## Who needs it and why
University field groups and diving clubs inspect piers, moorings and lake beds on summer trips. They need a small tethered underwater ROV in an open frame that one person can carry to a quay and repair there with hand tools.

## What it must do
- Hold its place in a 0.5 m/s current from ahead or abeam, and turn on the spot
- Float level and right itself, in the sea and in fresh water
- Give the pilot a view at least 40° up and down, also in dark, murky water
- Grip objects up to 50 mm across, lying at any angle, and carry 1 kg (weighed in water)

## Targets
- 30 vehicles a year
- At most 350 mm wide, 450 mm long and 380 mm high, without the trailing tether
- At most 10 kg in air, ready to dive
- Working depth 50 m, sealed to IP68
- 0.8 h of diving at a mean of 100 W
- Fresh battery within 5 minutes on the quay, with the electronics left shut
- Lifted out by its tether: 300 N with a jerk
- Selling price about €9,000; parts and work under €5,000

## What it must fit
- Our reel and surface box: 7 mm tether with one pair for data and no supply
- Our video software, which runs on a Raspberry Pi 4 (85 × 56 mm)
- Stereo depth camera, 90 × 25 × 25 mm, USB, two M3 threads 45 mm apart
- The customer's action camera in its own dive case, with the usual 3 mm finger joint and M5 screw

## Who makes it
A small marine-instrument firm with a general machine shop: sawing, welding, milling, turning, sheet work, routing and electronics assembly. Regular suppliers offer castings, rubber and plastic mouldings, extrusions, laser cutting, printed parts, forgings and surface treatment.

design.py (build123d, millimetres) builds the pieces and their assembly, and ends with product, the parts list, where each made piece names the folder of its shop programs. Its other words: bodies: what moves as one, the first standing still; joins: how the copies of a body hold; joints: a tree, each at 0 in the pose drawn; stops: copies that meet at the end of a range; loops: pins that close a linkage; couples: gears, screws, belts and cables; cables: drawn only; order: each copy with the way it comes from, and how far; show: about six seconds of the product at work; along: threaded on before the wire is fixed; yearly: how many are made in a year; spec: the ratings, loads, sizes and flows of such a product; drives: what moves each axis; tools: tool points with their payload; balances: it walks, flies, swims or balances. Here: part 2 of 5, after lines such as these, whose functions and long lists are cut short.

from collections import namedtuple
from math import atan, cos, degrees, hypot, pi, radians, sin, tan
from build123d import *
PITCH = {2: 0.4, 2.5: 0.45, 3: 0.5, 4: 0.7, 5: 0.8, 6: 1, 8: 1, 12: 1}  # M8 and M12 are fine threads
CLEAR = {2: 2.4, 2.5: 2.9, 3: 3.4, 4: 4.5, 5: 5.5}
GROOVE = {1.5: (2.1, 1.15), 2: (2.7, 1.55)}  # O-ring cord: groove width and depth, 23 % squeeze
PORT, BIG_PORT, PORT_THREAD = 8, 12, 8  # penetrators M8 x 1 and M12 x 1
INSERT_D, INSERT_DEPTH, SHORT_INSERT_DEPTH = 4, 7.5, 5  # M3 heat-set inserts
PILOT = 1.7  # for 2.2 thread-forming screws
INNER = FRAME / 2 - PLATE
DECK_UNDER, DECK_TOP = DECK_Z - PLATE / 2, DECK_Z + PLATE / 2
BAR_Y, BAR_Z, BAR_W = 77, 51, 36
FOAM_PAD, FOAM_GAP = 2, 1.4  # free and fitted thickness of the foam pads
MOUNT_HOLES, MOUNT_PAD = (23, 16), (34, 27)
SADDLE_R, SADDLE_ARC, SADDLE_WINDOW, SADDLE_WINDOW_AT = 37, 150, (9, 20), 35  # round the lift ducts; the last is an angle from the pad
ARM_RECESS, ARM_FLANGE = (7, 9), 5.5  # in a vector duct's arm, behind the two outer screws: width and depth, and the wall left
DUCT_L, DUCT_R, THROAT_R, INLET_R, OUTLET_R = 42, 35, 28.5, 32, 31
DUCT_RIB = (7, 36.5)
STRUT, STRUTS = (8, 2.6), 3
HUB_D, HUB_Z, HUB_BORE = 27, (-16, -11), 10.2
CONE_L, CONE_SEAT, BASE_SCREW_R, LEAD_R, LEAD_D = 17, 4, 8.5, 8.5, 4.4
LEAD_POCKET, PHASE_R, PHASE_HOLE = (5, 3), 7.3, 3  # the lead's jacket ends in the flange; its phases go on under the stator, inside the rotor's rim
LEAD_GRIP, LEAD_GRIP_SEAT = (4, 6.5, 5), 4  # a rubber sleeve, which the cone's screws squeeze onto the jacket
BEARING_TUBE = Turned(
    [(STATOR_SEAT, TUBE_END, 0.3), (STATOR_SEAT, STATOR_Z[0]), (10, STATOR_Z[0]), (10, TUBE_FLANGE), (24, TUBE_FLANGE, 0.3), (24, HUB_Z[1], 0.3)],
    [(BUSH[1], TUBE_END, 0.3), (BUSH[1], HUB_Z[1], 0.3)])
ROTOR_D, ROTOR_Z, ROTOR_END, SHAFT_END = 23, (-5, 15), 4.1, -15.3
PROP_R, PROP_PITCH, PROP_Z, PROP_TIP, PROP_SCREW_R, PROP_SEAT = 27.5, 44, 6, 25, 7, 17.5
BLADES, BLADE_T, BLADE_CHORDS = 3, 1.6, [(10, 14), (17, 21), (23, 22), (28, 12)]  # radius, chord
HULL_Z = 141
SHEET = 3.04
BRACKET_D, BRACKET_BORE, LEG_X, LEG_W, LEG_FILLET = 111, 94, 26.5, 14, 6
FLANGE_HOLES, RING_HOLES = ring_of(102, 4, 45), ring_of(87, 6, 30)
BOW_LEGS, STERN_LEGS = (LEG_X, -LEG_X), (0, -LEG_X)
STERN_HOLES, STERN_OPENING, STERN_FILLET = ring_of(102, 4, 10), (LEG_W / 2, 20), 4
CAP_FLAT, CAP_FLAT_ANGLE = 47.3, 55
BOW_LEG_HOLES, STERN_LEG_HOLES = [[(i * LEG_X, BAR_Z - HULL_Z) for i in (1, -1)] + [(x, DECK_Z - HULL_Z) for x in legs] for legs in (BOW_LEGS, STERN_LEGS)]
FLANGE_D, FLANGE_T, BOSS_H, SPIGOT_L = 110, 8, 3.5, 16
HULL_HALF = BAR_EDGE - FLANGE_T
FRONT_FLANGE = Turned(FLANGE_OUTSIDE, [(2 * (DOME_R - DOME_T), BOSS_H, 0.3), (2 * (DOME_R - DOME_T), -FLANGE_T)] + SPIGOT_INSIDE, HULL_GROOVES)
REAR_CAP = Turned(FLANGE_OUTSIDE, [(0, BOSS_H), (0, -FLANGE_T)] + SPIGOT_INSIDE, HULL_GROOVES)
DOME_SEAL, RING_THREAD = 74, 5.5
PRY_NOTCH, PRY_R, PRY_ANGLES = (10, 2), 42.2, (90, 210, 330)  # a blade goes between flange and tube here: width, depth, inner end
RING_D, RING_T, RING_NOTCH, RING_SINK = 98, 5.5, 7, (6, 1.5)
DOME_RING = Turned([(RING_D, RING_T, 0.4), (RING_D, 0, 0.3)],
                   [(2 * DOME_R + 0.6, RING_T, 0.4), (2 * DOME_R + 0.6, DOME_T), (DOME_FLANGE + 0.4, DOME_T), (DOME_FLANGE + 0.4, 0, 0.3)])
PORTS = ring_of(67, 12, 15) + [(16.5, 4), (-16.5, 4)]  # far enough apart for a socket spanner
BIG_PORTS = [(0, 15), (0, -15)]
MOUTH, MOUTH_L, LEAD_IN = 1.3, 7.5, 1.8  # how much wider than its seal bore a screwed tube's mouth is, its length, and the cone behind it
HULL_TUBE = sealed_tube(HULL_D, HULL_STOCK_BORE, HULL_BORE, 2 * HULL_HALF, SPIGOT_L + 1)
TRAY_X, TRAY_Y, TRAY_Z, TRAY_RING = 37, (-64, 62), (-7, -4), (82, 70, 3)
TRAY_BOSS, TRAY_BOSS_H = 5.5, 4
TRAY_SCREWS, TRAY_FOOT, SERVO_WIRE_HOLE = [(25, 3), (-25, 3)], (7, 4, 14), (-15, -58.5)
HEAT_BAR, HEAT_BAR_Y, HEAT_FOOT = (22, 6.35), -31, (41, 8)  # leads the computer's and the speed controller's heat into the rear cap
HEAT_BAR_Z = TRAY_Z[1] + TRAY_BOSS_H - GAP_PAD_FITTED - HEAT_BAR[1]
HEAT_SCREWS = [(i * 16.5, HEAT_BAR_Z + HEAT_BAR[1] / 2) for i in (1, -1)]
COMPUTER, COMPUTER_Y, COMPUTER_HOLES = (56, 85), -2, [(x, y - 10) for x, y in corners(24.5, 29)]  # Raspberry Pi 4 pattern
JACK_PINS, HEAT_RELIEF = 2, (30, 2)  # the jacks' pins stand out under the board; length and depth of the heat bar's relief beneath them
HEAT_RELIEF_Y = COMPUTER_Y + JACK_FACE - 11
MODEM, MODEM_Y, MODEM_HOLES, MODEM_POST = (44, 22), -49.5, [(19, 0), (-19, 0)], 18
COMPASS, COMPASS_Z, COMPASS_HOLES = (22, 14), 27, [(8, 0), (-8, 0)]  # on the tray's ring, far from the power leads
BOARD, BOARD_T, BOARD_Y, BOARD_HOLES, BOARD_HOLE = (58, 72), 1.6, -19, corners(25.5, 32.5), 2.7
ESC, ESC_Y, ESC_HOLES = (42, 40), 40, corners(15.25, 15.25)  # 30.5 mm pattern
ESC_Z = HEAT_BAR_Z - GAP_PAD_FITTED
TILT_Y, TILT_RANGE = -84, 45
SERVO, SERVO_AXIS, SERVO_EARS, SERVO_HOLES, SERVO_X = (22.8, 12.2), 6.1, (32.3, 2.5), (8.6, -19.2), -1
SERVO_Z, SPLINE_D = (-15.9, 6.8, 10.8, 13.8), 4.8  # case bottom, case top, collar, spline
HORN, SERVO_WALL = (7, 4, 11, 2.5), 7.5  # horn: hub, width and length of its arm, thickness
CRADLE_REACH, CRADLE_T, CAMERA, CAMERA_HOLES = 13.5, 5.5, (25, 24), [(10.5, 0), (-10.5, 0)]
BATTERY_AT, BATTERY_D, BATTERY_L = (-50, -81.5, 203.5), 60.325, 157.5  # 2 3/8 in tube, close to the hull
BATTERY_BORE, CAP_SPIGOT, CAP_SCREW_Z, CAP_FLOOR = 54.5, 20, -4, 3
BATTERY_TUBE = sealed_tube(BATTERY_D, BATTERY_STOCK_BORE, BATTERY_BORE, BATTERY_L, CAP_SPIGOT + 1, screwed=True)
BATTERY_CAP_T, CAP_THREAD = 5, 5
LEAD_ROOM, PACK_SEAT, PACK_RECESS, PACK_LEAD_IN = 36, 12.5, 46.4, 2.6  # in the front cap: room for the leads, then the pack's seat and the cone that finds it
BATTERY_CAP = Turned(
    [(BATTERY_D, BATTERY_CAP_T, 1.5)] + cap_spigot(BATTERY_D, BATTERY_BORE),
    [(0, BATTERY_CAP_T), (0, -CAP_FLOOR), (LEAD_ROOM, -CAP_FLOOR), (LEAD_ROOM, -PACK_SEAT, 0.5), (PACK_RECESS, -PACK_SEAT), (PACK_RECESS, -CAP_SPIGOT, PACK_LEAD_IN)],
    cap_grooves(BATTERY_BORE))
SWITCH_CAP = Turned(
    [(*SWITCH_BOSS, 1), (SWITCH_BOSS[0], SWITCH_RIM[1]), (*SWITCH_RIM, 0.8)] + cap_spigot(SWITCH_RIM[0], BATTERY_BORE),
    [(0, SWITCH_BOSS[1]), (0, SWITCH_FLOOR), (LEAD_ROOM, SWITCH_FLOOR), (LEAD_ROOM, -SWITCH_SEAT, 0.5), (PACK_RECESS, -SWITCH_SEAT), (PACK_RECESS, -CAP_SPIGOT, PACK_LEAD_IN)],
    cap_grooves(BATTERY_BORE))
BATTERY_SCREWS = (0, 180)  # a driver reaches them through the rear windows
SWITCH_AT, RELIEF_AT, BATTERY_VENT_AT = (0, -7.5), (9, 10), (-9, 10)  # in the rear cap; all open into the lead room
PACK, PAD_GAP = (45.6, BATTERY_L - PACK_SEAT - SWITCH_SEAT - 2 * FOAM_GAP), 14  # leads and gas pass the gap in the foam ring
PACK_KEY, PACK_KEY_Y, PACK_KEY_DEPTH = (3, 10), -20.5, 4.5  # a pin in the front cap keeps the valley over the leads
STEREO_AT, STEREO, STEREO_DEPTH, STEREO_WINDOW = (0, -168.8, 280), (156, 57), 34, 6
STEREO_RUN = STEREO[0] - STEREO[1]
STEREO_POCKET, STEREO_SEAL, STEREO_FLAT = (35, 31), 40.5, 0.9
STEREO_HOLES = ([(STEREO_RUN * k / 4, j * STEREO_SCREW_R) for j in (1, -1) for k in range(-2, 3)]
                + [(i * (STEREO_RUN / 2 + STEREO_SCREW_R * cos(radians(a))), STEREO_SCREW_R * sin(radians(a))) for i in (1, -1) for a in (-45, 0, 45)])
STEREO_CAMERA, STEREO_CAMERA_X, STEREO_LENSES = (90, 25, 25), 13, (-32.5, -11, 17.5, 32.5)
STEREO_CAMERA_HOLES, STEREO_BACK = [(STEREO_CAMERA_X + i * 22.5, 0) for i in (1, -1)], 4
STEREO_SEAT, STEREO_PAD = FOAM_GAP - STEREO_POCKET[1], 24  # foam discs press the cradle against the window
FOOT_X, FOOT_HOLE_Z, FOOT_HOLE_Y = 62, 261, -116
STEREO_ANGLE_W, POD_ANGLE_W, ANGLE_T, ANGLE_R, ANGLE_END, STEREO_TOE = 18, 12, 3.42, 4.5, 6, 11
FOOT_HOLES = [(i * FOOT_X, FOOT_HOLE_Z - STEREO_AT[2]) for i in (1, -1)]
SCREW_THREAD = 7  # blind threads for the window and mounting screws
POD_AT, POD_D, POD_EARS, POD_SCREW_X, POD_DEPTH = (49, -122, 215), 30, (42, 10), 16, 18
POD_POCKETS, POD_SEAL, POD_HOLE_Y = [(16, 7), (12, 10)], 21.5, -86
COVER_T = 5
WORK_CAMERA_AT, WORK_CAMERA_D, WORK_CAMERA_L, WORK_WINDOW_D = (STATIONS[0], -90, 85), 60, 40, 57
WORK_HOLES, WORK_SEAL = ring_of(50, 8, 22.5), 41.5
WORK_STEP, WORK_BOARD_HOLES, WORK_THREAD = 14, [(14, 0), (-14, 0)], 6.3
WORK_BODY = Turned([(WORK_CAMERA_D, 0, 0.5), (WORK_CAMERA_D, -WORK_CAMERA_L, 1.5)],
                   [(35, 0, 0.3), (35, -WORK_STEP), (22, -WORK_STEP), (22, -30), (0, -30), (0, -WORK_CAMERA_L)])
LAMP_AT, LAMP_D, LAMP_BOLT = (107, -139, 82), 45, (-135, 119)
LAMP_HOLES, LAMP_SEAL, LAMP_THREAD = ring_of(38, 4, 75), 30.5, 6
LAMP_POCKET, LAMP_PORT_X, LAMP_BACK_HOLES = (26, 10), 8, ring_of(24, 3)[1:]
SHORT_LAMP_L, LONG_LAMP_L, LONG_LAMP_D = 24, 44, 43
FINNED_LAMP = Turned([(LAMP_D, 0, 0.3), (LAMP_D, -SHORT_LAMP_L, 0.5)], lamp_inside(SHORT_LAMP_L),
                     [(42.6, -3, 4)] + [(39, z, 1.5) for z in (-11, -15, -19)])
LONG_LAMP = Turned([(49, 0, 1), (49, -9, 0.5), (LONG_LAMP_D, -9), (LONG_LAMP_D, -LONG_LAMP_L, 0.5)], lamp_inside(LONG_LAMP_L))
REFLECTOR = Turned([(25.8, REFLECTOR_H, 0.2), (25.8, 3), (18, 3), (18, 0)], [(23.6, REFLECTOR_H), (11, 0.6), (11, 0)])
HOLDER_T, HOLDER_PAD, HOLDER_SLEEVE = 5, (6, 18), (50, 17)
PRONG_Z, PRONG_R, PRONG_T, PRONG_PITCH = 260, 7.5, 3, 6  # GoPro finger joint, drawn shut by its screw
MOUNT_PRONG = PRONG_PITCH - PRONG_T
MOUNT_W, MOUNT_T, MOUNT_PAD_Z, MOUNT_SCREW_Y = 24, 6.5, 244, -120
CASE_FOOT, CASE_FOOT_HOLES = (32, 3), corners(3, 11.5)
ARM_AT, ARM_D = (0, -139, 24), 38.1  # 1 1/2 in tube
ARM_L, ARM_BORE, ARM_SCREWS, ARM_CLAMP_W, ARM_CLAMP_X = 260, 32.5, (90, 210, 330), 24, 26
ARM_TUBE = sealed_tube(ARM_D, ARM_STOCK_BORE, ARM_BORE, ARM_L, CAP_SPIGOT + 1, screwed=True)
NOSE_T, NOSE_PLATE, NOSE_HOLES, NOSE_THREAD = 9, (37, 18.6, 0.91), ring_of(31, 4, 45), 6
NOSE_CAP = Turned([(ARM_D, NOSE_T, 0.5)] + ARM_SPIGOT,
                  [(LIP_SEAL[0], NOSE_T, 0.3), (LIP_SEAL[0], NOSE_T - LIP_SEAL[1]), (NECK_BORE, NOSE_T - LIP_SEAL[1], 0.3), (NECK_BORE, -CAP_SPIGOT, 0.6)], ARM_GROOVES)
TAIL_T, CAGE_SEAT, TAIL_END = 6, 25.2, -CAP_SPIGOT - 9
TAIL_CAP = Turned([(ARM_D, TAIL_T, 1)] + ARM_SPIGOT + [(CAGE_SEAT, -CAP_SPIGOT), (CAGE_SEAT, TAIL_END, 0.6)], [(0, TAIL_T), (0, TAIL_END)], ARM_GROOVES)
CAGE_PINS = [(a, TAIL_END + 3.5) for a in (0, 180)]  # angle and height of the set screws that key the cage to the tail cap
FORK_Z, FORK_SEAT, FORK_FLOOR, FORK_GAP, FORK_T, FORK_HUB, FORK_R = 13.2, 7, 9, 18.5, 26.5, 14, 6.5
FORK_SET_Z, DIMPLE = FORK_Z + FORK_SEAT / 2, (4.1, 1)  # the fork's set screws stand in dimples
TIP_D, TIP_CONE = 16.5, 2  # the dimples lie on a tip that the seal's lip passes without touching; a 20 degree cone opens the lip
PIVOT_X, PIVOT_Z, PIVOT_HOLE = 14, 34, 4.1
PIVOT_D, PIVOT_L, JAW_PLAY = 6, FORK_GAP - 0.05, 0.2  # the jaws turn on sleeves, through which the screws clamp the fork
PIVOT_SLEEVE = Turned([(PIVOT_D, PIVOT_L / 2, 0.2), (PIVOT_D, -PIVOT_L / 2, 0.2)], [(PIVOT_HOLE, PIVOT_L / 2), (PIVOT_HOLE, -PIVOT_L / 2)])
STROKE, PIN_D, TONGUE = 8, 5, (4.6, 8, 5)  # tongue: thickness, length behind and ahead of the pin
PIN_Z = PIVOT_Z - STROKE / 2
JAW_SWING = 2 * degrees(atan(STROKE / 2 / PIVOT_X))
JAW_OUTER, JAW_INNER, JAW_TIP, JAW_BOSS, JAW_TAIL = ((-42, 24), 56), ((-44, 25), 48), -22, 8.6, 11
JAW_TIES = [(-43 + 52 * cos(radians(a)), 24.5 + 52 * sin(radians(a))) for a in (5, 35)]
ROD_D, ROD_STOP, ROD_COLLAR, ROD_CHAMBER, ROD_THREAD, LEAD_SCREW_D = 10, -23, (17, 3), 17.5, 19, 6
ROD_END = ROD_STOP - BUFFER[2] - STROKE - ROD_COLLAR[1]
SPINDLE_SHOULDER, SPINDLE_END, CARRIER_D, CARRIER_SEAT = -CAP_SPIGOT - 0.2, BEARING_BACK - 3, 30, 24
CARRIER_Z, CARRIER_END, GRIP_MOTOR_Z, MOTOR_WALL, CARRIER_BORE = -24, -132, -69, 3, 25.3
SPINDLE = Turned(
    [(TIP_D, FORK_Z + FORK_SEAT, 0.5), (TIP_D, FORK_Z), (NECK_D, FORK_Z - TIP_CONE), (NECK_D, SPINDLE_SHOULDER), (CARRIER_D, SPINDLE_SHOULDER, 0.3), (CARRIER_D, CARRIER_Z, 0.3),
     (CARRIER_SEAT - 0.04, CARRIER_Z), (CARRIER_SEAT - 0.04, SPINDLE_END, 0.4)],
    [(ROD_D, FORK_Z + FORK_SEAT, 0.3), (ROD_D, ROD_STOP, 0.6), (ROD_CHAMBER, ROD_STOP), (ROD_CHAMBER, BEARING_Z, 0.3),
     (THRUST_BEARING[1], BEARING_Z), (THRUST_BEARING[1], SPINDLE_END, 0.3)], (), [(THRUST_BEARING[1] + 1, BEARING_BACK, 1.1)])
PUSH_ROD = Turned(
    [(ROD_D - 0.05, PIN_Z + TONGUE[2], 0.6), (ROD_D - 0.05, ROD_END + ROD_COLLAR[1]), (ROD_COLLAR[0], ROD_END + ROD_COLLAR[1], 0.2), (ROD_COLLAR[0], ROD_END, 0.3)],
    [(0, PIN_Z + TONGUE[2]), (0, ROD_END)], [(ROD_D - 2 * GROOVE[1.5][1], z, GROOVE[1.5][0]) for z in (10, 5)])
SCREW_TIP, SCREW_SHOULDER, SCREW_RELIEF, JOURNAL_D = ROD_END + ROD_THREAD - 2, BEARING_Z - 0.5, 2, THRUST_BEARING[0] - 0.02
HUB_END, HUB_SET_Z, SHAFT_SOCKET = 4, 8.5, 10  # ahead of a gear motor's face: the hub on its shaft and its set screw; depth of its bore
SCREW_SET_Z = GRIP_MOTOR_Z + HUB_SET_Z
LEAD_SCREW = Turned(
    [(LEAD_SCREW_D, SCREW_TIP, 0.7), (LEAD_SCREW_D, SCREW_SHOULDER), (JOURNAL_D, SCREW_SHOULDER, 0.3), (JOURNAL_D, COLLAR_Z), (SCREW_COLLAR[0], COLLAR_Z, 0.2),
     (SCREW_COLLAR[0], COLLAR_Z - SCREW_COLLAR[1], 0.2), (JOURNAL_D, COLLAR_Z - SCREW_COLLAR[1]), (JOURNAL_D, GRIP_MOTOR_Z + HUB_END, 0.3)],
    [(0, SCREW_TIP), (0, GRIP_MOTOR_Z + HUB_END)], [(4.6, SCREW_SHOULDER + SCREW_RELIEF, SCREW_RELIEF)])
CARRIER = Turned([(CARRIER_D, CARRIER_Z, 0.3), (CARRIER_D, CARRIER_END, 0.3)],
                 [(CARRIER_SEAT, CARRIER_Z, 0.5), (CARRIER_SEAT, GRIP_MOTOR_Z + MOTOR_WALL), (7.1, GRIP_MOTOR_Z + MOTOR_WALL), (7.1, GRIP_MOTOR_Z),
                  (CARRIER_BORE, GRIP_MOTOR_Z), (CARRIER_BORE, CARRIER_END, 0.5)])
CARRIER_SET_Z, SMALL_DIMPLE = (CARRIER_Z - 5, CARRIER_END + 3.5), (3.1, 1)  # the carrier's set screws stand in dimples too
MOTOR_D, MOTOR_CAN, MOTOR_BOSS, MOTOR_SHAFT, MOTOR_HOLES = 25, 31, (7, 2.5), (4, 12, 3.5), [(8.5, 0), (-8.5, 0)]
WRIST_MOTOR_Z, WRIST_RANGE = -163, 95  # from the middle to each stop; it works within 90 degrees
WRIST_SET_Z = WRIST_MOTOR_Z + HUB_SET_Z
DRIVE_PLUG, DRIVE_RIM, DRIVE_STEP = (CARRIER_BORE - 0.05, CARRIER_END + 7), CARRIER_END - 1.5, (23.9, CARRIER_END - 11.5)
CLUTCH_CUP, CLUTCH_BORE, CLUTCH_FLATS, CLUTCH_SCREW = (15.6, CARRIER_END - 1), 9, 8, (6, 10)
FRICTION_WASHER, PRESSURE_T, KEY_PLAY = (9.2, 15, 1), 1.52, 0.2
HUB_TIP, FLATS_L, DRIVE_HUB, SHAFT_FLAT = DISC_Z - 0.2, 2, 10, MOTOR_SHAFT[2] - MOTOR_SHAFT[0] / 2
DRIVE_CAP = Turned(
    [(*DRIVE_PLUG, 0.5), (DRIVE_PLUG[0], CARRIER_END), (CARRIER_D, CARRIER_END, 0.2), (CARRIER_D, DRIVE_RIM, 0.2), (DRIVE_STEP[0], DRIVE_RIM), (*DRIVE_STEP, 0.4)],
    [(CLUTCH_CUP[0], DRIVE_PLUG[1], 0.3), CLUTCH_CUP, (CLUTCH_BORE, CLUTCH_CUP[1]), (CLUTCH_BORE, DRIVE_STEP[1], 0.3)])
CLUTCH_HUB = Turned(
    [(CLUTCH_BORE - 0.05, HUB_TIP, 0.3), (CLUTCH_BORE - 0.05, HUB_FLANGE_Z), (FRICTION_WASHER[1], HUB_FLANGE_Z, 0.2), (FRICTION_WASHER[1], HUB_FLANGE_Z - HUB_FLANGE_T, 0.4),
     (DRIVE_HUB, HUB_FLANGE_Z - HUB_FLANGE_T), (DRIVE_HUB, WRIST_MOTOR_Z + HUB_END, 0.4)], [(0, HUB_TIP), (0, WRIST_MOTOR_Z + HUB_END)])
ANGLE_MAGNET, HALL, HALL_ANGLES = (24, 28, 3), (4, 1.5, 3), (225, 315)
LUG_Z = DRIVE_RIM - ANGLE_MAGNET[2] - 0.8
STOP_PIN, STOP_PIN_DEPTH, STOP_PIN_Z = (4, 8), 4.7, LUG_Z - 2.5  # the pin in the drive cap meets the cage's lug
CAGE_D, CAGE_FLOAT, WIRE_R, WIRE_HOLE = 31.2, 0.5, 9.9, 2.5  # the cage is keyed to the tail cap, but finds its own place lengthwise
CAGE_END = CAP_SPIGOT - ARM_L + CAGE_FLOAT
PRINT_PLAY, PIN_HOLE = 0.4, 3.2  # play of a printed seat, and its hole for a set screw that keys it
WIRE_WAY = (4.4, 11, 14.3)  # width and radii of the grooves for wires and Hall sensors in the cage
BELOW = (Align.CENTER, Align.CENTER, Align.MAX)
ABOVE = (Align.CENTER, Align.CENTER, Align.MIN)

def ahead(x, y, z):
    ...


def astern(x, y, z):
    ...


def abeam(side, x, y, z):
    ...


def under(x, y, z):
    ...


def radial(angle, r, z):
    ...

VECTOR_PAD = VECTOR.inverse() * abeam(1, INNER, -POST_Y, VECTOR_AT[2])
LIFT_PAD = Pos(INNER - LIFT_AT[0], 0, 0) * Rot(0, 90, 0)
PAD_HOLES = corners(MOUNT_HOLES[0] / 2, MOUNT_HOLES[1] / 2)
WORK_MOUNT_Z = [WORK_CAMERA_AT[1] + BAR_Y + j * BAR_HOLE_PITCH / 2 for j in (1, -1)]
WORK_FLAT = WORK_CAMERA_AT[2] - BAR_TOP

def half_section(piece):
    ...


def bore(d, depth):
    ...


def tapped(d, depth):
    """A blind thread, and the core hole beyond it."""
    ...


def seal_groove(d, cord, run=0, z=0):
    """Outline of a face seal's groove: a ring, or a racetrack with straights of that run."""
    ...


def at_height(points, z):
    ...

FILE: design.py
def make_case_foot():
    with BuildPart() as foot:
        Cylinder(CASE_FOOT[0] / 2, CASE_FOOT[1], align=ABOVE)
        chamfer(foot.edges().group_by(Axis.Z)[-1], 0.5)
        with BuildSketch(*[Plane.YZ.offset(k * PRONG_PITCH - MOUNT_PRONG / 2) for k in (-1, 0, 1)]):
            with Locations((0, PRONG_Z - MOUNT_PAD_Z)):
                Circle(PRONG_R)
                Rectangle(2 * PRONG_R, PRONG_Z - MOUNT_PAD_Z, align=(Align.CENTER, Align.MAX))
                Circle(CLEAR[5] / 2, mode=Mode.SUBTRACT)
        extrude(amount=MOUNT_PRONG)
        with Locations(*at_height(CASE_FOOT_HOLES, CASE_FOOT[1])):
            bore(CLEAR[2], CASE_FOOT[1])
    return foot.part


def make_angle(width, up, along, up_hole, toe=ANGLE_END):
    """A bent strip: outer faces on y = 0 and z = 0, one hole up above the heel and one along behind it."""
    with BuildPart() as angle:
        with BuildSketch(Plane.YZ) as side:
            Polygon((0, 0), (along + toe, 0), (along + toe, ANGLE_T), (ANGLE_T, ANGLE_T), (ANGLE_T, up + ANGLE_END), (0, up + ANGLE_END), align=None)
            fillet(side.vertices().sort_by_distance((ANGLE_T, ANGLE_T, 0))[0], ANGLE_R)
            fillet(side.vertices().sort_by_distance((0, 0, 0))[0], ANGLE_R + ANGLE_T)
        extrude(amount=width / 2, both=True)
        with Locations((0, along, ANGLE_T)):
            bore(CLEAR[4], ANGLE_T)
        with Locations(ahead(0, 0, up)):
            bore(up_hole, ANGLE_T)
    return angle.part


STEREO_BACK_Y, POD_BACK_Y = STEREO_AT[1] + STEREO_DEPTH, POD_AT[1] + POD_DEPTH
STEREO_ANGLE = (STEREO_ANGLE_W, FOOT_HOLE_Z - DECK_UNDER + ANGLE_T, FOOT_HOLE_Y - STEREO_BACK_Y, CLEAR[4])
POD_ANGLE = (POD_ANGLE_W, DECK_UNDER - POD_AT[2], POD_HOLE_Y - POD_BACK_Y, CLEAR[3])


def make_stereo_angle():
    return make_angle(*STEREO_ANGLE, STEREO_TOE)


def make_pod_angle():
    return make_angle(*POD_ANGLE)


# Thrusters

def duct_section():
    """Half section of the nozzle's wall."""
    end = DUCT_L / 2
    with BuildSketch(Plane.XZ) as section:
        with BuildLine():
            Line((THROAT_R, end - 1), (THROAT_R, -end + 14))
            TangentArc((THROAT_R, -end + 14), (INLET_R - 1, -end + 1), tangent=(0, -1))
            ThreePointArc((INLET_R - 1, -end + 1), (INLET_R + 1, -end), (DUCT_R - 0.4, -end + 2))
            ThreePointArc((DUCT_R - 0.4, -end + 2), (DUCT_R - 0.4, 0), (OUTLET_R, end - 1))
            ThreePointArc((OUTLET_R, end - 1), ((OUTLET_R + THROAT_R) / 2, end), (THROAT_R, end - 1))
        make_face()
    return section.sketch


def make_duct(pad, saddled):
    """Nozzle, struts and motor hub, with an arm out to a mounting pad. Close to its pad, the nozzle lies in a saddle."""
    heel, toe = sorted([(pad * Pos(i * MOUNT_PAD[0] / 2, 0, 0)).position for i in (1, -1)], key=lambda p: p.Z)
    with BuildPart() as duct:
        with BuildSketch(Plane.XZ):
            Polygon((THROAT_R - 3, -MOUNT_PAD[0] / 2), (heel.X, heel.Z), (toe.X, toe.Z), (THROAT_R - 3, MOUNT_PAD[0] / 2), align=None)
        extrude(amount=MOUNT_PAD[1] / 2, both=True)
        fillet(duct.edges().filter_by(lambda edge: abs((edge % 0).Y) < 0.01 and abs((edge % 0).X) > 0.7 and edge.length != MOUNT_PAD[0]), 2)
        if saddled:
            with BuildSketch(Plane.XZ.rotated((0, 0, -SADDLE_ARC / 2))):
                with Locations((SADDLE_R, 0)):
                    RectangleRounded(SADDLE_R - THROAT_R, MOUNT_PAD[0] + 1, 2.5, align=(Align.MAX, Align.CENTER))
            revolve(axis=Axis.Z, revolution_arc=SADDLE_ARC)
            with BuildSketch(*[Plane.YZ.rotated((0, 0, i * SADDLE_WINDOW_AT)).offset(SADDLE_R) for i in (1, -1)]):
                RectangleRounded(*SADDLE_WINDOW, 3.5)
            extrude(amount=THROAT_R - SADDLE_R, mode=Mode.SUBTRACT)
        else:
            with BuildSketch(Plane(pad).offset(-ARM_FLANGE)):
                with Locations(*[(-MOUNT_PAD[0] / 2, y) for x, y in PAD_HOLES if x < 0]):
                    SlotCenterToCenter(MOUNT_PAD[0] - MOUNT_HOLES[0], ARM_RECESS[0])
            extrude(amount=-ARM_RECESS[1], mode=Mode.SUBTRACT)
        with BuildSketch(Plane.XY.offset(-MOUNT_PAD[0] / 2)):
            RectangleRounded(DUCT_RIB[0], 2 * DUCT_RIB[1], 2)
        extrude(amount=MOUNT_PAD[0] * 0.7)
        Cylinder(THROAT_R + 2, DUCT_L, mode=Mode.SUBTRACT)
        revolve(duct_section(), Axis.Z)
        with BuildSketch(*[Plane.YZ.rotated((0, 0, 360 * k / STRUTS + 60)) for k in range(STRUTS)]):
            with Locations((0, HUB_Z[0] + STRUT[0] / 2)):
                Ellipse(STRUT[1] / 2, STRUT[0] / 2)
        extrude(amount=THROAT_R + 3)
        with Locations((0, 0, HUB_Z[0] - 0.5)):
            Cylinder(HUB_D / 2, STRUT[0] + 1.5, align=ABOVE)
        with Locations((0, 0, HUB_Z[1])):
            Cylinder(BEARING_TUBE.outside[-1][0] / 2 + 0.15, STRUT[0], align=ABOVE, mode=Mode.SUBTRACT)
            bore(HUB_BORE, STRUT[0])
            with Locations((0, BASE_SCREW_R), (0, -BASE_SCREW_R)):
                bore(CLEAR[2.5], STRUT[0])
            with Locations((LEAD_R, 0)):
                bore(LEAD_D, STRUT[0])
        with Locations(*[pad * Pos(x, y) for x, y in PAD_HOLES]):
            bore(INSERT_D, INSERT_DEPTH)
    return duct.part


def make_vector_duct():
    return make_duct(VECTOR_PAD, False)


def make_lift_duct():
    return make_duct(LIFT_PAD, True)


def make_bearing_tube():
    with BuildPart() as tube:
        revolve(half_section(BEARING_TUBE), Axis.Z)
        with Locations(under(0, 0, HUB_Z[1])):
            with Locations((0, BASE_SCREW_R), (0, -BASE_SCREW_R)):
                bore(2.5, 4)
            with Locations((LEAD_R, 0)):
                bore(*LEAD_POCKET)
            with Locations((PHASE_R, 0)):
                bore(PHASE_HOLE, 4)
    return tube.part


def make_motor_cone():
    with BuildPart() as cone:
        with BuildSketch(Plane.XZ):
            Ellipse(HUB_D / 2, CONE_L)
            Rectangle(HUB_D, CONE_L, align=(Align.MIN, Align.MAX), mode=Mode.INTERSECT)
        revolve(axis=Axis.Z)
        bore(8, 6)
        with Locations((LEAD_R, 0)):
            bore(LEAD_D, CONE_L)
            bore(LEAD_GRIP[1] + 0.1, LEAD_GRIP_SEAT)
        with Locations((0, BASE_SCREW_R), (0, -BASE_SCREW_R)):
            bore(CLEAR[2.5], CONE_L)
            with Locations((0, 0, -CONE_SEAT - 3)):
                bore(5.2, CONE_L)
    return cone.part


def make_propeller(hand):
    with BuildPart() as blade:
        for r, chord in BLADE_CHORDS:
            with BuildSketch(Plane.YZ.offset(r)):
                with Locations((0, PROP_Z)):
                    SlotOverall(chord, BLADE_T, rotation=hand * degrees(atan(PROP_PITCH / (2 * pi * r))))
        loft()
        Cylinder(PROP_R, 2 * DUCT_L, mode=Mode.INTERSECT)
    with BuildPart() as propeller:
        with BuildSketch(Plane.XZ):
            with Locations((0, ROTOR_Z[1] - 1)):
                Ellipse(HUB_D / 2, PROP_TIP - ROTOR_Z[1] + 1)
                Rectangle(HUB_D, HUB_D, align=(Align.MIN, Align.MIN), mode=Mode.INTERSECT)
                Rectangle(HUB_D / 2, ROTOR_Z[1] - ROTOR_Z[0], align=(Align.MIN, Align.MAX))
        revolve(axis=Axis.Z)
        with PolarLocations(0, BLADES, 90):
            add(blade.part)
        with Locations((0, 0, ROTOR_Z[1])):
            bore(ROTOR_D + 0.3, DUCT_L)
        with Locations(*[(i * PROP_SCREW_R, 0, PROP_SEAT) for i in (1, -1)]):
            bore(CLEAR[2], PROP_SEAT - ROTOR_Z[1])
            Cylinder(2.2, PROP_TIP, align=ABOVE, mode=Mode.SUBTRACT)
    return propeller.part


def make_right_propeller():
    return make_propeller(1)


def make_left_propeller():
    return make_propeller(-1)


# Main housing

def make_bracket(upper_legs, holes, blend, opening=None):
    """A ring round the hull's flange, with two legs down to a cross bar and two up to the deck."""
    low, high = BAR_Z - HULL_Z - LEG_W / 2, DECK_TOP - HULL_Z - 0.2
    with BuildPart() as bracket:
        with BuildSketch() as flat:
            with Locations(*[(i * LEG_X, 0) for i in (1, -1)]):
                Rectangle(LEG_W, -low, align=(Align.CENTER, Align.MAX))
            with Locations(*[(x, 0) for x in upper_legs]):
                Rectangle(LEG_W, high, align=(Align.CENTER, Align.MIN))
            fillet(flat.vertices().group_by(Axis.Y)[0], LEG_W / 2 - 1)
            fillet(flat.vertices().group_by(Axis.Y)[-1], 3)
            Circle(BRACKET_D / 2)
            fillet([v for v in flat.vertices() if abs(hypot(v.X, v.Y) - BRACKET_D / 2) < 0.01 and abs(v.X) < LEG_X + LEG_W], blend)
            Circle(BRACKET_BORE / 2, mode=Mode.SUBTRACT)
            if opening:
                with Locations(opening):
                    Rectangle(BRACKET_D, BRACKET_D, align=(Align.MIN, Align.MIN), mode=Mode.SUBTRACT)
            for d, places in holes:
                with Locations(*places):
                    Circle(CLEAR[d] / 2, mode=Mode.SUBTRACT)
        extrude(amount=SHEET)
    return bracket.part


def make_hull_bracket():
    return make_bracket(BOW_LEGS, [(3, FLANGE_HOLES), (4, BOW_LEG_HOLES)], LEG_FILLET)


def make_stern_bracket():
    return make_bracket(STERN_LEGS, [(3, STERN_HOLES), (4, STERN_LEG_HOLES)], STERN_FILLET, STERN_OPENING)


def make_hull_tube():
    with BuildPart() as tube:
        revolve(half_section(HULL_TUBE), Axis.Z)
    return tube.part


def pry_notches():
    with BuildSketch(Plane.XY.offset(-FLANGE_T)) as notches:
        with PolarLocations(PRY_R + PRY_NOTCH[0], len(PRY_ANGLES), PRY_ANGLES[0]):
            SlotOverall(2 * PRY_NOTCH[0], PRY_NOTCH[0])
    return notches.sketch


def make_front_flange():
    with BuildPart() as flange:
        revolve(half_section(FRONT_FLANGE), Axis.Z)
        extrude(pry_notches(), amount=PRY_NOTCH[1], mode=Mode.SUBTRACT)
        extrude(seal_groove(DOME_SEAL, 2, z=BOSS_H), amount=-GROOVE[2][1], mode=Mode.SUBTRACT)
        with Locations(*FLANGE_HOLES):
            bore(3, FLANGE_T)
        with Locations(*at_height(RING_HOLES, BOSS_H)):
            tapped(3, RING_THREAD)
    return flange.part


def make_rear_cap():
    with BuildPart() as cap:
        revolve(half_section(REAR_CAP), Axis.Z)
        extrude(pry_notches(), amount=PRY_NOTCH[1], mode=Mode.SUBTRACT)
        with Locations(radial(CAP_FLAT_ANGLE, CAP_FLAT, 0)):
            Box(3 * FLANGE_T, FLANGE_D, FLANGE_T, align=ABOVE, mode=Mode.SUBTRACT)
        with Locations(*STERN_HOLES):
            bore(3, FLANGE_T)
        for d, places in ((PORT, PORTS), (BIG_PORT, BIG_PORTS)):
            with Locations(*at_height(places, BOSS_H)):
                bore(d, BOSS_H + FLANGE_T)
        with Locations(*[under(x, y, -FLANGE_T) for x, y in TRAY_SCREWS + HEAT_SCREWS]):
            tapped(3, SCREW_THREAD)
    return cap.part


def make_dome_ring():
    with BuildPart() as ring:
        revolve(half_section(DOME_RING), Axis.Z)
        with Locations(*at_height(RING_HOLES, RING_T)):
            bore(CLEAR[3], RING_T)
            bore(*RING_SINK)
        with Locations(*at_height(FLANGE_HOLES, RING_T)):
            bore(RING_NOTCH, RING_T)
    return ring.part


def shifted(points, y):
    return [(a, b + y) for a, b in points]


def make_tray():
    thick = TRAY_Z[1] - TRAY_Z[0]
    servo_mid = TILT_Y + SERVO[0] / 2 - SERVO_AXIS
    with BuildPart() as tray:
        with BuildSketch(Plane.XY.offset(TRAY_Z[0])):
            with Locations((0, TRAY_Y[0])):
                Rectangle(2 * TRAY_X, TRAY_Y[1] - TRAY_Y[0], align=(Align.CENTER, Align.MIN))
            with Locations((SERVO_X, TRAY_Y[0])):
                Rectangle(21, 6, align=(Align.MIN, Align.CENTER), mode=Mode.SUBTRACT)
            with Locations(*[(x, TRAY_Y[1]) for x, _ in TRAY_SCREWS]):
                Rectangle(TRAY_FOOT[0], HULL_HALF - TRAY_Y[1], align=(Align.CENTER, Align.MIN))
            with Locations((0, HEAT_BAR_Y - 6)):
                RectangleRounded(HEAT_BAR[0] + 1, 2 * HULL_HALF, 4, align=(Align.CENTER, Align.MIN), mode=Mode.SUBTRACT)
            with Locations(SERVO_WIRE_HOLE):
                Circle(3, mode=Mode.SUBTRACT)
        extrude(amount=thick)
        with Locations(*[(i * (TRAY_X - 4), sum(TRAY_Y) / 2, TRAY_Z[0]) for i in (1, -1)]):
            Box(2, TRAY_Y[1] - TRAY_Y[0], 6, align=BELOW)
        with BuildSketch(Plane.XZ.offset(-TRAY_Y[0])):
            Circle(TRAY_RING[0] / 2)
            Circle(TRAY_RING[1] / 2, mode=Mode.SUBTRACT)
            with Locations((0, COMPASS_Z - 4)):
                Rectangle(COMPASS[0], TRAY_RING[1] / 2 - COMPASS_Z + 6, align=(Align.CENTER, Align.MIN))
        extrude(amount=-TRAY_RING[2])
        with Locations(*[(x, HULL_HALF - TRAY_FOOT[1] / 2, TRAY_Z[0]) for x, _ in TRAY_SCREWS]):
            Box(*TRAY_FOOT, align=ABOVE)
        with Locations(*[ahead(x, HULL_HALF - TRAY_FOOT[1], z) for x, z in TRAY_SCREWS]):
            bore(CLEAR[3], TRAY_FOOT[1])
        for seats, height in (([Pos(x, y, TRAY_Z[1] + TRAY_BOSS_H) for x, y in shifted(COMPUTER_HOLES, COMPUTER_Y)], TRAY_BOSS_H),
                              ([Pos(x, y, TRAY_Z[1] + MODEM_POST) for x, y in shifted(MODEM_HOLES, MODEM_Y)], MODEM_POST),
                              ([under(x, y, TRAY_Z[0] - TRAY_BOSS_H) for x, y in shifted(BOARD_HOLES, BOARD_Y)], TRAY_BOSS_H),
                              ([under(x, y, ESC_Z) for x, y in shifted(ESC_HOLES, ESC_Y)], TRAY_Z[0] - ESC_Z),
                              ([ahead(x, TRAY_Y[0] - TRAY_BOSS_H, z) for x, z in shifted(COMPASS_HOLES, COMPASS_Z)], TRAY_BOSS_H)):
            with Locations(*seats):
                Cylinder(TRAY_BOSS / 2, height, align=BELOW)
                bore(PILOT, TRAY_BOSS_H + 2)
        with BuildSketch(Plane.YZ.offset(SERVO_X)):
            with Locations((TILT_Y - 2.5, 0)):
                Circle(9.5)
                Rectangle(TRAY_Y[0] + 4 - TILT_Y + 2.5, 19, align=(Align.MIN, Align.CENTER))
            with Locations((servo_mid, 0)):
                Rectangle(SERVO[0] + 0.5, SERVO[1] + 0.5, mode=Mode.SUBTRACT)
            with Locations(*[(TILT_Y - x, 0) for x in SERVO_HOLES]):
                Circle(PILOT / 2, mode=Mode.SUBTRACT)
        extrude(amount=-SERVO_WALL)
    return tray.part


def make_heat_bar():
    """From its foot on y = 0 forward."""
    with BuildPart() as bar:
        with BuildSketch() as outline:
            Rectangle(*HEAT_FOOT, align=(Align.CENTER, Align.MAX))
            Rectangle(HEAT_BAR[0], HULL_HALF - HEAT_BAR_Y, align=(Align.CENTER, Align.MAX))
            fillet(outline.vertices().filter_by_position(Axis.X, -HEAT_BAR[0] / 2, HEAT_BAR[0] / 2).filter_by(lambda v: v.Y < -1), 2.5)
        extrude(amount=HEAT_BAR[1])
        with Locations((0, HEAT_RELIEF_Y - HULL_HALF, HEAT_BAR[1])):
            Box(HEAT_BAR[0], *HEAT_RELIEF, align=BELOW, mode=Mode.SUBTRACT)
        with Locations(*[ahead(x, -HEAT_FOOT[1], z - HEAT_BAR_Z) for x, z in HEAT_SCREWS]):
            bore(CLEAR[3], HEAT_FOOT[1])
    return bar.part


def horn_outline(plane, play=0):
    with BuildSketch(plane) as outline:
        Circle((HORN[0] + play) / 2)
        with Locations((-HORN[2] / 2, 0)):
            SlotCenterToCenter(HORN[2], HORN[1] + play)
    return outline.sketch


def make_camera_cradle():
    """About the tilt axis, which is x; the camera looks along -y."""
    inner = SERVO_X + SERVO_Z[3] - HORN[3]
    with BuildPart() as cradle:
        with BuildSketch(Plane.YZ.offset(inner)):
            with Locations((HORN[2] / 2, 0)):
                SlotCenterToCenter(HORN[2], 9)
            Circle(6)
            Rectangle(CRADLE_REACH + CRADLE_T, 12, align=(Align.MAX, Align.CENTER))
        extrude(amount=4.5)
        with BuildSketch(Plane.XZ.offset(CRADLE_REACH)):
            RectangleRounded(2 * (inner + 3.5), CAMERA[1] - 4, 3)
            with Locations(*CAMERA_HOLES):
                Circle(PILOT / 2, mode=Mode.SUBTRACT)
        extrude(amount=CRADLE_T)
        with Locations(*[ahead(x, -CRADLE_REACH - CRADLE_T, z) for x, z in CAMERA_HOLES]):
            bore(PILOT, CRADLE_T)
        extrude(horn_outline(Plane.YZ.offset(inner).rotated((180, 0, 0)), PRINT_PLAY), amount=HORN[3], mode=Mode.SUBTRACT)
        with Locations(abeam(1, inner + HORN[3], 0, 0)):
            Cylinder(CLEAR[2] / 2, 3, align=ABOVE, mode=Mode.SUBTRACT)
    return cradle.part


# Battery housing

def end_screws(angles, r, length=None):
    """Places of the radial screws at the front of a tube, and at its back if it has a length."""
    return [radial(a, r, z) for z in [CAP_SCREW_Z] + ([-length - CAP_SCREW_Z] if length else []) for a in angles]


def make_battery_tube():
    with BuildPart() as tube:
        revolve(half_section(BATTERY_TUBE), Axis.Z)
        with Locations(*end_screws(BATTERY_SCREWS, BATTERY_D / 2 + 1, BATTERY_L)):
            bore(CLEAR[3], 6)
    return tube.part

def make_ported_cap(shape, ports):
    with BuildPart() as cap:
        revolve(half_section(shape), Axis.Z)
        for d, at in ports:
            with Locations((*at, shape.outside[0][1])):
                bore(d, PORT_THREAD)
        with Locations(*end_screws(BATTERY_SCREWS, (BATTERY_BORE + MOUTH) / 2)):
            tapped(3, CAP_THREAD)
    return cap.part


SWITCH_PORTS = [(BIG_PORT, SWITCH_AT), (PORT, RELIEF_AT), (PORT, BATTERY_VENT_AT)]


def make_battery_cap():
    with BuildPart() as cap:
        add(make_ported_cap(BATTERY_CAP, [(BIG_PORT, (0, 0))]))
        with Locations(under(0, PACK_KEY_Y, -PACK_SEAT)):
            bore(PACK_KEY[0], PACK_KEY_DEPTH)
    return cap.part


def make_switch_cap():
    return make_ported_cap(SWITCH_CAP, SWITCH_PORTS)


def make_pack_pad():
    with BuildPart() as pad:
        with BuildSketch():
            Circle(PACK[0] / 2)
            Circle(LEAD_ROOM / 2 + 0.5, mode=Mode.SUBTRACT)
            Rectangle(PAD_GAP, PACK[0], align=(Align.CENTER, Align.MAX), mode=Mode.SUBTRACT)
        extrude(amount=FOAM_PAD)
    return pad.part


# Stereo housing, pod, gripper camera and lamps

STEREO_PORT = abeam(-1, STEREO[0] / 2 - STEREO_FLAT, 0, -STEREO_DEPTH / 2)


def make_stereo_housing():
    with BuildPart() as housing:
        with BuildSketch():
            SlotOverall(*STEREO)
            with Locations((STEREO_FLAT - STEREO[0] / 2, 0)):
                Rectangle(5, STEREO[1], align=(Align.MAX, Align.CENTER), mode=Mode.SUBTRACT)  # seat of the penetrator
        extrude(amount=-STEREO_DEPTH)
        with BuildSketch():
            SlotCenterToCenter(STEREO_RUN, STEREO_POCKET[0])
        extrude(amount=-STEREO_POCKET[1], mode=Mode.SUBTRACT)
        extrude(seal_groove(STEREO_SEAL, 2, STEREO_RUN), amount=-GROOVE[2][1], mode=Mode.SUBTRACT)
        with Locations(*STEREO_HOLES):
            tapped(3, SCREW_THREAD)
        with Locations(*[under(x, y, -STEREO_DEPTH) for x, y in FOOT_HOLES]):
            tapped(4, SCREW_THREAD)
        with Locations(STEREO_PORT):
            bore(PORT, 13)
    return housing.part


def make_stereo_window():
    with BuildPart() as window:
        with BuildSketch():
            SlotOverall(*STEREO)
            with Locations(*STEREO_HOLES):
                Circle(CLEAR[3] / 2, mode=Mode.SUBTRACT)
        extrude(amount=STEREO_WINDOW)
    return window.part


def make_stereo_cradle():
    with BuildPart() as cradle:
        with BuildSketch():
            SlotCenterToCenter(STEREO_RUN, STEREO_POCKET[0] - 0.5)
        extrude(amount=-STEREO_SEAT)
        with Locations((0, 0, STEREO_BACK)):
            Box(STEREO[0], STEREO_CAMERA[1] + 1, STEREO_DEPTH, align=ABOVE, mode=Mode.SUBTRACT)
        with Locations(*[under(x, y, 0) for x, y in STEREO_CAMERA_HOLES]):
            bore(CLEAR[3], STEREO_BACK)
            bore(6.4, 2)
    return cradle.part


def make_stereo_pad():
    with BuildPart() as pad:
        Cylinder(STEREO_PAD / 2, FOAM_PAD, align=ABOVE)
    return pad.part


def pod_outline():
    with BuildSketch() as outline:
        Circle(POD_D / 2)
        SlotOverall(*POD_EARS)
        fillet([v for v in outline.vertices() if abs(hypot(v.X, v.Y) - POD_D / 2) < 0.01 and abs(v.X) > 1], 2.5)
    return outline.sketch


def make_pod_body():
    with BuildPart() as body:
        extrude(pod_outline(), amount=-POD_DEPTH)
        extrude(seal_groove(POD_SEAL, 1.5), amount=-GROOVE[1.5][1], mode=Mode.SUBTRACT)
        for d, depth in POD_POCKETS + [(PORT, POD_DEPTH)]:
            bore(d, depth)
        with Locations((POD_SCREW_X, 0), (-POD_SCREW_X, 0)):
            bore(3, POD_DEPTH)
    return body.part


def make_pod_cover():
    with BuildPart() as cover:
        extrude(pod_outline(), amount=COVER_T)
        with Locations((POD_SCREW_X, 0, COVER_T), (-POD_SCREW_X, 0, COVER_T)):
            bore(CLEAR[3], COVER_T)
    return cover.part


def make_work_camera_body():
    with BuildPart() as body:
        revolve(half_section(WORK_BODY), Axis.Z)
        extrude(seal_groove(WORK_SEAL, 1.5), amount=-GROOVE[1.5][1], mode=Mode.SUBTRACT)
        with Locations((0, -WORK_FLAT - 5, 0)):
            Box(WORK_CAMERA_D, 10, WORK_CAMERA_L, align=BELOW, mode=Mode.SUBTRACT)
        with Locations(*WORK_HOLES):
            tapped(2.5, LAMP_THREAD)
        with Locations(*at_height(WORK_BOARD_HOLES, -WORK_STEP)):
            tapped(2.5, NOSE_THREAD)
        with Locations(*[radial(270, WORK_FLAT, z) for z in WORK_MOUNT_Z]):
            tapped(4, WORK_THREAD)
        bore(PORT, WORK_CAMERA_L)
    return body.part


def make_round_window(d, holes):
    with BuildPart() as window:
        Cylinder(d / 2, COVER_T, align=ABOVE)
        with Locations(*at_height(holes, COVER_T)):
            bore(CLEAR[2.5], COVER_T)
    return window.part


def make_work_camera_window():
    return make_round_window(WORK_WINDOW_D, WORK_HOLES)


def make_lamp_cover():
    return make_round_window(LAMP_D, LAMP_HOLES)


def make_lamp_body(shape, length):
    with BuildPart() as body:
        revolve(half_section(shape), Axis.Z)
        extrude(seal_groove(LAMP_SEAL, 1.5), amount=-GROOVE[1.5][1], mode=Mode.SUBTRACT)
        with Locations(*LAMP_HOLES):
            tapped(2.5, LAMP_THREAD)
        with Locations(*[under(x, y, -length) for x, y in LAMP_BACK_HOLES]):
            tapped(3, SCREW_THREAD)
        with Locations(under(LAMP_PORT_X, 0, -length)):
            bore(PORT, PORT_THREAD + 1.5)
            bore(PORT - PITCH[PORT], length)
    return body.part


def make_finned_lamp_body():
    return make_lamp_body(FINNED_LAMP, SHORT_LAMP_L)


def make_long_lamp_body():
    return make_lamp_body(LONG_LAMP, LONG_LAMP_L)


def make_reflector():
    with BuildPart() as reflector:
        revolve(half_section(REFLECTOR), Axis.Z)
    return reflector.part


def make_lamp_holder(length, up, sleeve):
    """A back plate for the lamp, with an arm to the post; up is the sign of y that points upward."""
    wall, high, bolt = INNER - LAMP_AT[0], up * (LAMP_BOLT[1] - LAMP_AT[2]), LAMP_AT[1] - LAMP_BOLT[0]
    with BuildPart() as holder:
        if sleeve:
            with Locations((0, 0, HOLDER_SLEEVE[1] - length)):
                Cylinder(HOLDER_SLEEVE[0] / 2, HOLDER_SLEEVE[1] + HOLDER_T, align=BELOW)
                bore(LONG_LAMP_D + 0.4, HOLDER_SLEEVE[1])
        with BuildSketch(Plane.XY.offset(-length)):
            Circle(20)
            Polygon((0, up * 14), (14, 0), (wall, high - up * HOLDER_PAD[1] / 2), (wall, high + up * HOLDER_PAD[1] / 2),
                    (wall - HOLDER_PAD[0], high + up * HOLDER_PAD[1] / 2), align=None)
        extrude(amount=-HOLDER_T)
        with Locations((LAMP_PORT_X, 0, -length)):
            bore(15, HOLDER_T)
        with Locations(*at_height(LAMP_BACK_HOLES, -length)):
            bore(CLEAR[3], HOLDER_T)
        with BuildSketch(Plane.YZ.offset(wall)):
            with Locations((high, bolt)):
                Circle(HOLDER_PAD[1] / 2)
                Rectangle(HOLDER_PAD[1], bolt + length, align=(Align.CENTER, Align.MAX))
                Circle(CLEAR[5] / 2, mode=Mode.SUBTRACT)
        extrude(amount=-HOLDER_PAD[0])
    return holder.part


def make_port_lamp_holder():
    return make_lamp_holder(SHORT_LAMP_L, 1, False)


def make_starboard_lamp_holder():
    return make_lamp_holder(LONG_LAMP_L, -1, True)


# Gripper

def make_arm_tube():
    with BuildPart() as tube:
        revolve(half_section(ARM_TUBE), Axis.Z)
        with Locations(*end_screws(ARM_SCREWS, ARM_D / 2 + 1, ARM_L)):
            bore(CLEAR[3], 6)
    return tube.part


def make_nose_cap():
    with BuildPart() as cap:
        revolve(half_section(NOSE_CAP), Axis.Z)
        with Locations(*at_height(NOSE_HOLES, NOSE_T)):
            tapped(2.5, NOSE_THREAD)
        with Locations(*end_screws(ARM_SCREWS, (ARM_BORE + MOUTH) / 2)):
            bore(INSERT_D, SHORT_INSERT_DEPTH)
    return cap.part


def make_nose_plate():
    with BuildPart() as plate:
        with BuildSketch():
            Circle(NOSE_PLATE[0] / 2)
            Circle(NOSE_PLATE[1] / 2, mode=Mode.SUBTRACT)
            with Locations(*NOSE_HOLES):
                Circle(CLEAR[2.5] / 2, mode=Mode.SUBTRACT)
        extrude(amount=NOSE_PLATE[2])
    return plate.part


def make_tail_cap():
    with BuildPart() as cap:
        revolve(half_section(TAIL_CAP), Axis.Z)
        with Locations((0, 0, TAIL_T)):
            bore(PORT, PORT_THREAD + 1.5)
            bore(PORT - PITCH[PORT], TAIL_T - TAIL_END)
        with Locations(*[radial(a, CAGE_SEAT / 2, z) for a, z in CAGE_PINS]):
            tapped(3, LAMP_THREAD)
        with Locations(*end_screws(ARM_SCREWS, (ARM_BORE + MOUTH) / 2)):
            tapped(3, CAP_THREAD)
    return cap.part


def make_wrist_spindle():
    with BuildPart() as spindle:
        revolve(half_section(SPINDLE), Axis.Z)
        with Locations(*[radial(a, TIP_D / 2, FORK_SET_Z) for a in (0, 180)]):
            bore(*DIMPLE)
        with Locations(*[radial(a, CARRIER_SEAT / 2, CARRIER_SET_Z[0]) for a in (0, 180)]):
            bore(*SMALL_DIMPLE)
    return spindle.part


def make_motor_carrier():
    with BuildPart() as carrier:
        revolve(half_section(CARRIER), Axis.Z)
        with Locations(*at_height(MOTOR_HOLES, GRIP_MOTOR_Z + MOTOR_WALL)):
            bore(CLEAR[3], MOTOR_WALL)
        with Locations(*[radial(a, CARRIER_D / 2 + 1, z) for a in (0, 180) for z in CARRIER_SET_Z]):
            bore(3, 6)
        with Locations(radial(90, CARRIER_D / 2 + 1, SCREW_SET_Z)):
            bore(5, 6)  # the key reaches the lead screw's set screw here
    return carrier.part


def make_lead_screw():
    with BuildPart() as screw:
        revolve(half_section(LEAD_SCREW), Axis.Z)
        with Locations(under(0, 0, GRIP_MOTOR_Z + HUB_END)):
            bore(MOTOR_SHAFT[0], SHAFT_SOCKET)
            bore(MOTOR_SHAFT[0] - 0.2, SHAFT_SOCKET + 0.6)
        with Locations(radial(90, JOURNAL_D, SCREW_SET_Z)):
            bore(3, JOURNAL_D)  # the set screw stands on the motor shaft's flat
    return screw.part


def make_push_rod():
    with BuildPart() as rod:
        revolve(half_section(PUSH_ROD), Axis.Z)
        with Locations(under(0, 0, ROD_END)):
            tapped(LEAD_SCREW_D, ROD_THREAD)
        with Locations(*[(0, j * (TONGUE[0] + ROD_D) / 2, PIN_Z - TONGUE[1]) for j in (1, -1)]):
            Box(2 * ROD_D, ROD_D, 2 * TONGUE[1], align=ABOVE, mode=Mode.SUBTRACT)
        with Locations(radial(90, ROD_D / 2, PIN_Z)):
            bore(PIN_D, ROD_D)
    return rod.part


def fork_outline():
    wide, tip = PIVOT_X + FORK_R, PIVOT_Z + FORK_R
    half = [(FORK_HUB, FORK_Z), (FORK_HUB, FORK_Z + FORK_FLOOR), (wide, PIVOT_Z - 5), (wide, tip)]
    with BuildSketch(Plane.XZ) as outline:
        Polygon(*half, *[(-x, z) for x, z in reversed(half)], align=None)
        fillet([v for v in outline.vertices() if v.Y > FORK_Z + 1], FORK_R - 1)
    return outline.sketch


def make_fork():
    with BuildPart() as fork:
        extrude(fork_outline(), amount=FORK_T / 2, both=True)
        with Locations((0, 0, FORK_Z + FORK_FLOOR)):
            Box(4 * PIVOT_X, FORK_GAP, PIVOT_Z, align=ABOVE, mode=Mode.SUBTRACT)
        with Locations(under(0, 0, FORK_Z)):
            bore(TIP_D + 0.03, FORK_SEAT)
            bore(ROD_D + 0.5, FORK_FLOOR)
        with Locations(*[astern(i * PIVOT_X, FORK_T / 2, PIVOT_Z) for i in (1, -1)]):
            bore(PIVOT_HOLE, FORK_T)
        with Locations(astern(0, FORK_T / 2, PIN_Z)):
            bore(CLEAR[PIN_D], FORK_T)  # the jaw pin is driven in and out here
        with Locations(*[radial(a, FORK_HUB, FORK_SET_Z) for a in (0, 180)]):
            bore(4, FORK_HUB - 6)
    return fork.part


def make_pivot_sleeve():
    with BuildPart() as sleeve:
        revolve(half_section(PIVOT_SLEEVE), Axis.Z)
    return sleeve.part


def make_jaw_plate():
    """About its pivot: y points ahead, x outward."""
    reach, slant = hypot(PIVOT_X, STROKE / 2), 180 + JAW_SWING / 2
    with BuildPart() as jaw:
        with BuildSketch() as flat:
            with Locations(JAW_OUTER[0]):
                Circle(JAW_OUTER[1])
            with Locations(JAW_INNER[0]):
                Circle(JAW_INNER[1], mode=Mode.SUBTRACT)
            with Locations((JAW_TIP, 0)):
                Rectangle(JAW_OUTER[1], 2 * JAW_OUTER[1], align=(Align.MIN, Align.MIN), mode=Mode.INTERSECT)
            fillet(flat.vertices().group_by(Axis.X)[0], 1.5)
            Circle(JAW_BOSS)
            with PolarLocations(reach / 2, 1, slant):
                SlotCenterToCenter(reach, JAW_TAIL)
            with PolarLocations((reach + PIVOT_X) / 2, 1, slant):
                SlotCenterToCenter(reach - PIVOT_X + 0.4, PIN_D + JAW_PLAY, mode=Mode.SUBTRACT)
            Circle((PIVOT_D + JAW_PLAY) / 2, mode=Mode.SUBTRACT)
            with Locations(*JAW_TIES):
                Circle(CLEAR[3] / 2, mode=Mode.SUBTRACT)
        extrude(amount=SHEET)
    return jaw.part


def make_drive_cap():
    with BuildPart() as cap:
        revolve(half_section(DRIVE_CAP), Axis.Z)
        with Locations((0, -WIRE_R, DRIVE_PLUG[1])):
            bore(WIRE_HOLE, DRIVE_PLUG[1] - DRIVE_STEP[1])
        with Locations(*[radial(a, DRIVE_PLUG[0] / 2, CARRIER_SET_Z[1]) for a in (0, 180)]):
            bore(*SMALL_DIMPLE)
        with Locations(radial(90, DRIVE_STEP[0] / 2, STOP_PIN_Z)):
            bore(STOP_PIN[0], STOP_PIN_DEPTH)
    return cap.part


def make_clutch_hub():
    """Its D bore takes the wrist motor's shaft, and two flats at its tip drive the pressure washer."""
    shaft_tip = WRIST_MOTOR_Z + MOTOR_SHAFT[1]
    with BuildPart() as hub:
        revolve(half_section(CLUTCH_HUB), Axis.Z)
        with Locations(*[(0, j * (CLUTCH_FLATS + CLUTCH_BORE) / 2, HUB_TIP) for j in (1, -1)]):
            Box(CLUTCH_BORE, CLUTCH_BORE, FLATS_L, align=BELOW, mode=Mode.SUBTRACT)
        with Locations((0, 0, HUB_TIP)):
            bore(CLUTCH_SCREW[0], CLUTCH_SCREW[1] + 1)
            bore(CLUTCH_SCREW[0] - PITCH[CLUTCH_SCREW[0]], HUB_TIP - shaft_tip)
        with BuildSketch(Plane.XY.offset(shaft_tip)):
            Circle(MOTOR_SHAFT[0] / 2)
            with Locations((0, SHAFT_FLAT + 0.01)):
                Rectangle(MOTOR_SHAFT[0], MOTOR_SHAFT[0], align=(Align.CENTER, Align.MIN), mode=Mode.SUBTRACT)
        extrude(amount=HUB_END - MOTOR_SHAFT[1], mode=Mode.SUBTRACT)
        with Locations(radial(90, DRIVE_HUB, WRIST_SET_Z)):
            bore(3, DRIVE_HUB)  # this set screw only keeps the shaft in
    return hub.part


def make_pressure_washer():
    with BuildPart() as washer:
        with BuildSketch() as keyed:
            Circle((CLUTCH_BORE + KEY_PLAY) / 2)
            Rectangle(2 * CLUTCH_BORE, CLUTCH_FLATS + KEY_PLAY, mode=Mode.INTERSECT)
        Cylinder(FRICTION_WASHER[1] / 2, PRESSURE_T, align=ABOVE)
        extrude(keyed.sketch, amount=PRESSURE_T, mode=Mode.SUBTRACT)
    return washer.part


def make_motor_cage():
    front, pocket = WRIST_MOTOR_Z + MOTOR_WALL, CAGE_SEAT + PRINT_PLAY
    with BuildPart() as cage:
        with Locations((0, 0, CAGE_END)):
            Cylinder(CAGE_D / 2, front - CAGE_END, align=ABOVE)
        with BuildSketch(Plane.XY.offset(front)):  # the lug, whose ends lie along the stop pin at each end of the range
            Circle(CAGE_D / 2)
            Circle(pocket / 2, mode=Mode.SUBTRACT)
            for i in (1, -1):
                with Locations(Rot(0, 0, 90 + i * WRIST_RANGE) * Pos(0, i * (STOP_PIN[0] / 2 + CAGE_D / 2))):
                    Rectangle(2 * CAGE_D, CAGE_D, mode=Mode.INTERSECT)
        extrude(amount=LUG_Z - front)
        with Locations((0, 0, WRIST_MOTOR_Z)):
            bore(pocket, front - CAGE_END)
        with Locations((0, 0, front)):
            bore(MOTOR_BOSS[0] + PRINT_PLAY, MOTOR_WALL)
            with Locations(*MOTOR_HOLES):
                bore(CLEAR[3], MOTOR_WALL)
        with Locations(*[Rot(0, 0, a) * Pos(WIRE_WAY[1], 0, LUG_Z) for a in (270, *HALL_ANGLES)]):
            Box(WIRE_WAY[2] - WIRE_WAY[1], WIRE_WAY[0], LUG_Z - CAGE_END, align=(Align.MIN, Align.CENTER, Align.MAX), mode=Mode.SUBTRACT)
        with BuildSketch(*[Plane(radial(a, CAGE_D / 2, -ARM_L - z)) for a, z in CAGE_PINS]):
            SlotCenterToCenter(2 * CAGE_FLOAT, PIN_HOLE)
        extrude(amount=-6, mode=Mode.SUBTRACT)
    return cage.part


# Standard parts

PAN_HEAD = {2: (4, 1.6), 2.2: (4.2, 1.8), 2.5: (5, 2.1), 3: (5.6, 2.4), 4: (8, 3.1), 5: (9.5, 3.7)}  # ISO 7045
BUTTON_HEAD = {3: (5.7, 1.65), 5: (9.5, 2.75), 6: (10.5, 3.3)}  # ISO 7380
SOCKET_HEAD = {2.5: (4.5, 2.5), 3: (5.5, 3), 4: (7, 4), 5: (8.5, 5)}  # ISO 4762
LOCK_NUT = {3: (5.5, 2.4, 4), 4: (7, 3.2, 5), 5: (8, 4.7, 6.2)}  # ISO 10511


def make_screw(d, length, heads=PAN_HEAD):
    across, high = heads[d]
    with BuildPart() as screw:
        Cylinder(across / 2, high, align=ABOVE)
        fillet(screw.edges().group_by(Axis.Z)[-1], (0.1 if heads is SOCKET_HEAD else 0.6) * high)
        if heads is PAN_HEAD:
            with Locations((0, 0, high)), PolarLocations(0, 2, angular_range=180):
                Box(0.5 * across, 0.12 * across, 0.5 * high, align=BELOW, mode=Mode.SUBTRACT)
        else:
            with BuildSketch(Plane.XY.offset(high)):
                RegularPolygon(0.3 * d, 6, major_radius=False)
            extrude(amount=-0.6 * high, mode=Mode.SUBTRACT)
        Cylinder(d / 2, length, align=BELOW)
    return screw.part


def make_set_screw(d, length):
    with BuildPart() as screw:
        Cylinder(d / 2, length, align=BELOW)
        with BuildSketch():
            RegularPolygon(d / 4, 6, major_radius=False)
        extrude(amount=-d / 2, mode=Mode.SUBTRACT)
    return screw.part


def make_lock_nut(d):
    flats, hexagon, high = LOCK_NUT[d]
    with BuildPart() as nut:
        with BuildSketch():
            RegularPolygon(flats / 2, 6, major_radius=False)
        extrude(amount=hexagon)
        Cylinder(0.47 * flats, high, align=ABOVE)
        Cylinder(d / 2, high, align=ABOVE, mode=Mode.SUBTRACT)
    return nut.part


def make_plain_nut(d):
    flats, high, _ = LOCK_NUT[d]
    with BuildPart() as nut:
        with BuildSketch():
            RegularPolygon(flats / 2, 6, major_radius=False)
            Circle(d / 2, mode=Mode.SUBTRACT)
        extrude(amount=high)
    return nut.part


def make_dome_nut():
    with BuildPart() as nut:
        with BuildSketch():
            RegularPolygon(4, 6, major_radius=False)
        extrude(amount=4)
        Cylinder(3.8, 10, align=ABOVE)
        fillet(nut.edges().group_by(Axis.Z)[-1], 3.5)
        Cylinder(2.5, 6, align=ABOVE, mode=Mode.SUBTRACT)
    return nut.part


def make_sleeve(inside, outside, length, align=ABOVE):
    """Washers, spacers, inserts and bearing rings."""
    with BuildPart() as sleeve:
        Cylinder(outside / 2, length, align=align)
        Cylinder(inside / 2, length, align=align, mode=Mode.SUBTRACT)
    return sleeve.part


def make_pin(d, length):
    with BuildPart() as pin:
        Cylinder(d / 2, length, align=ABOVE)
        chamfer(pin.edges(), 0.4)
    return pin.part
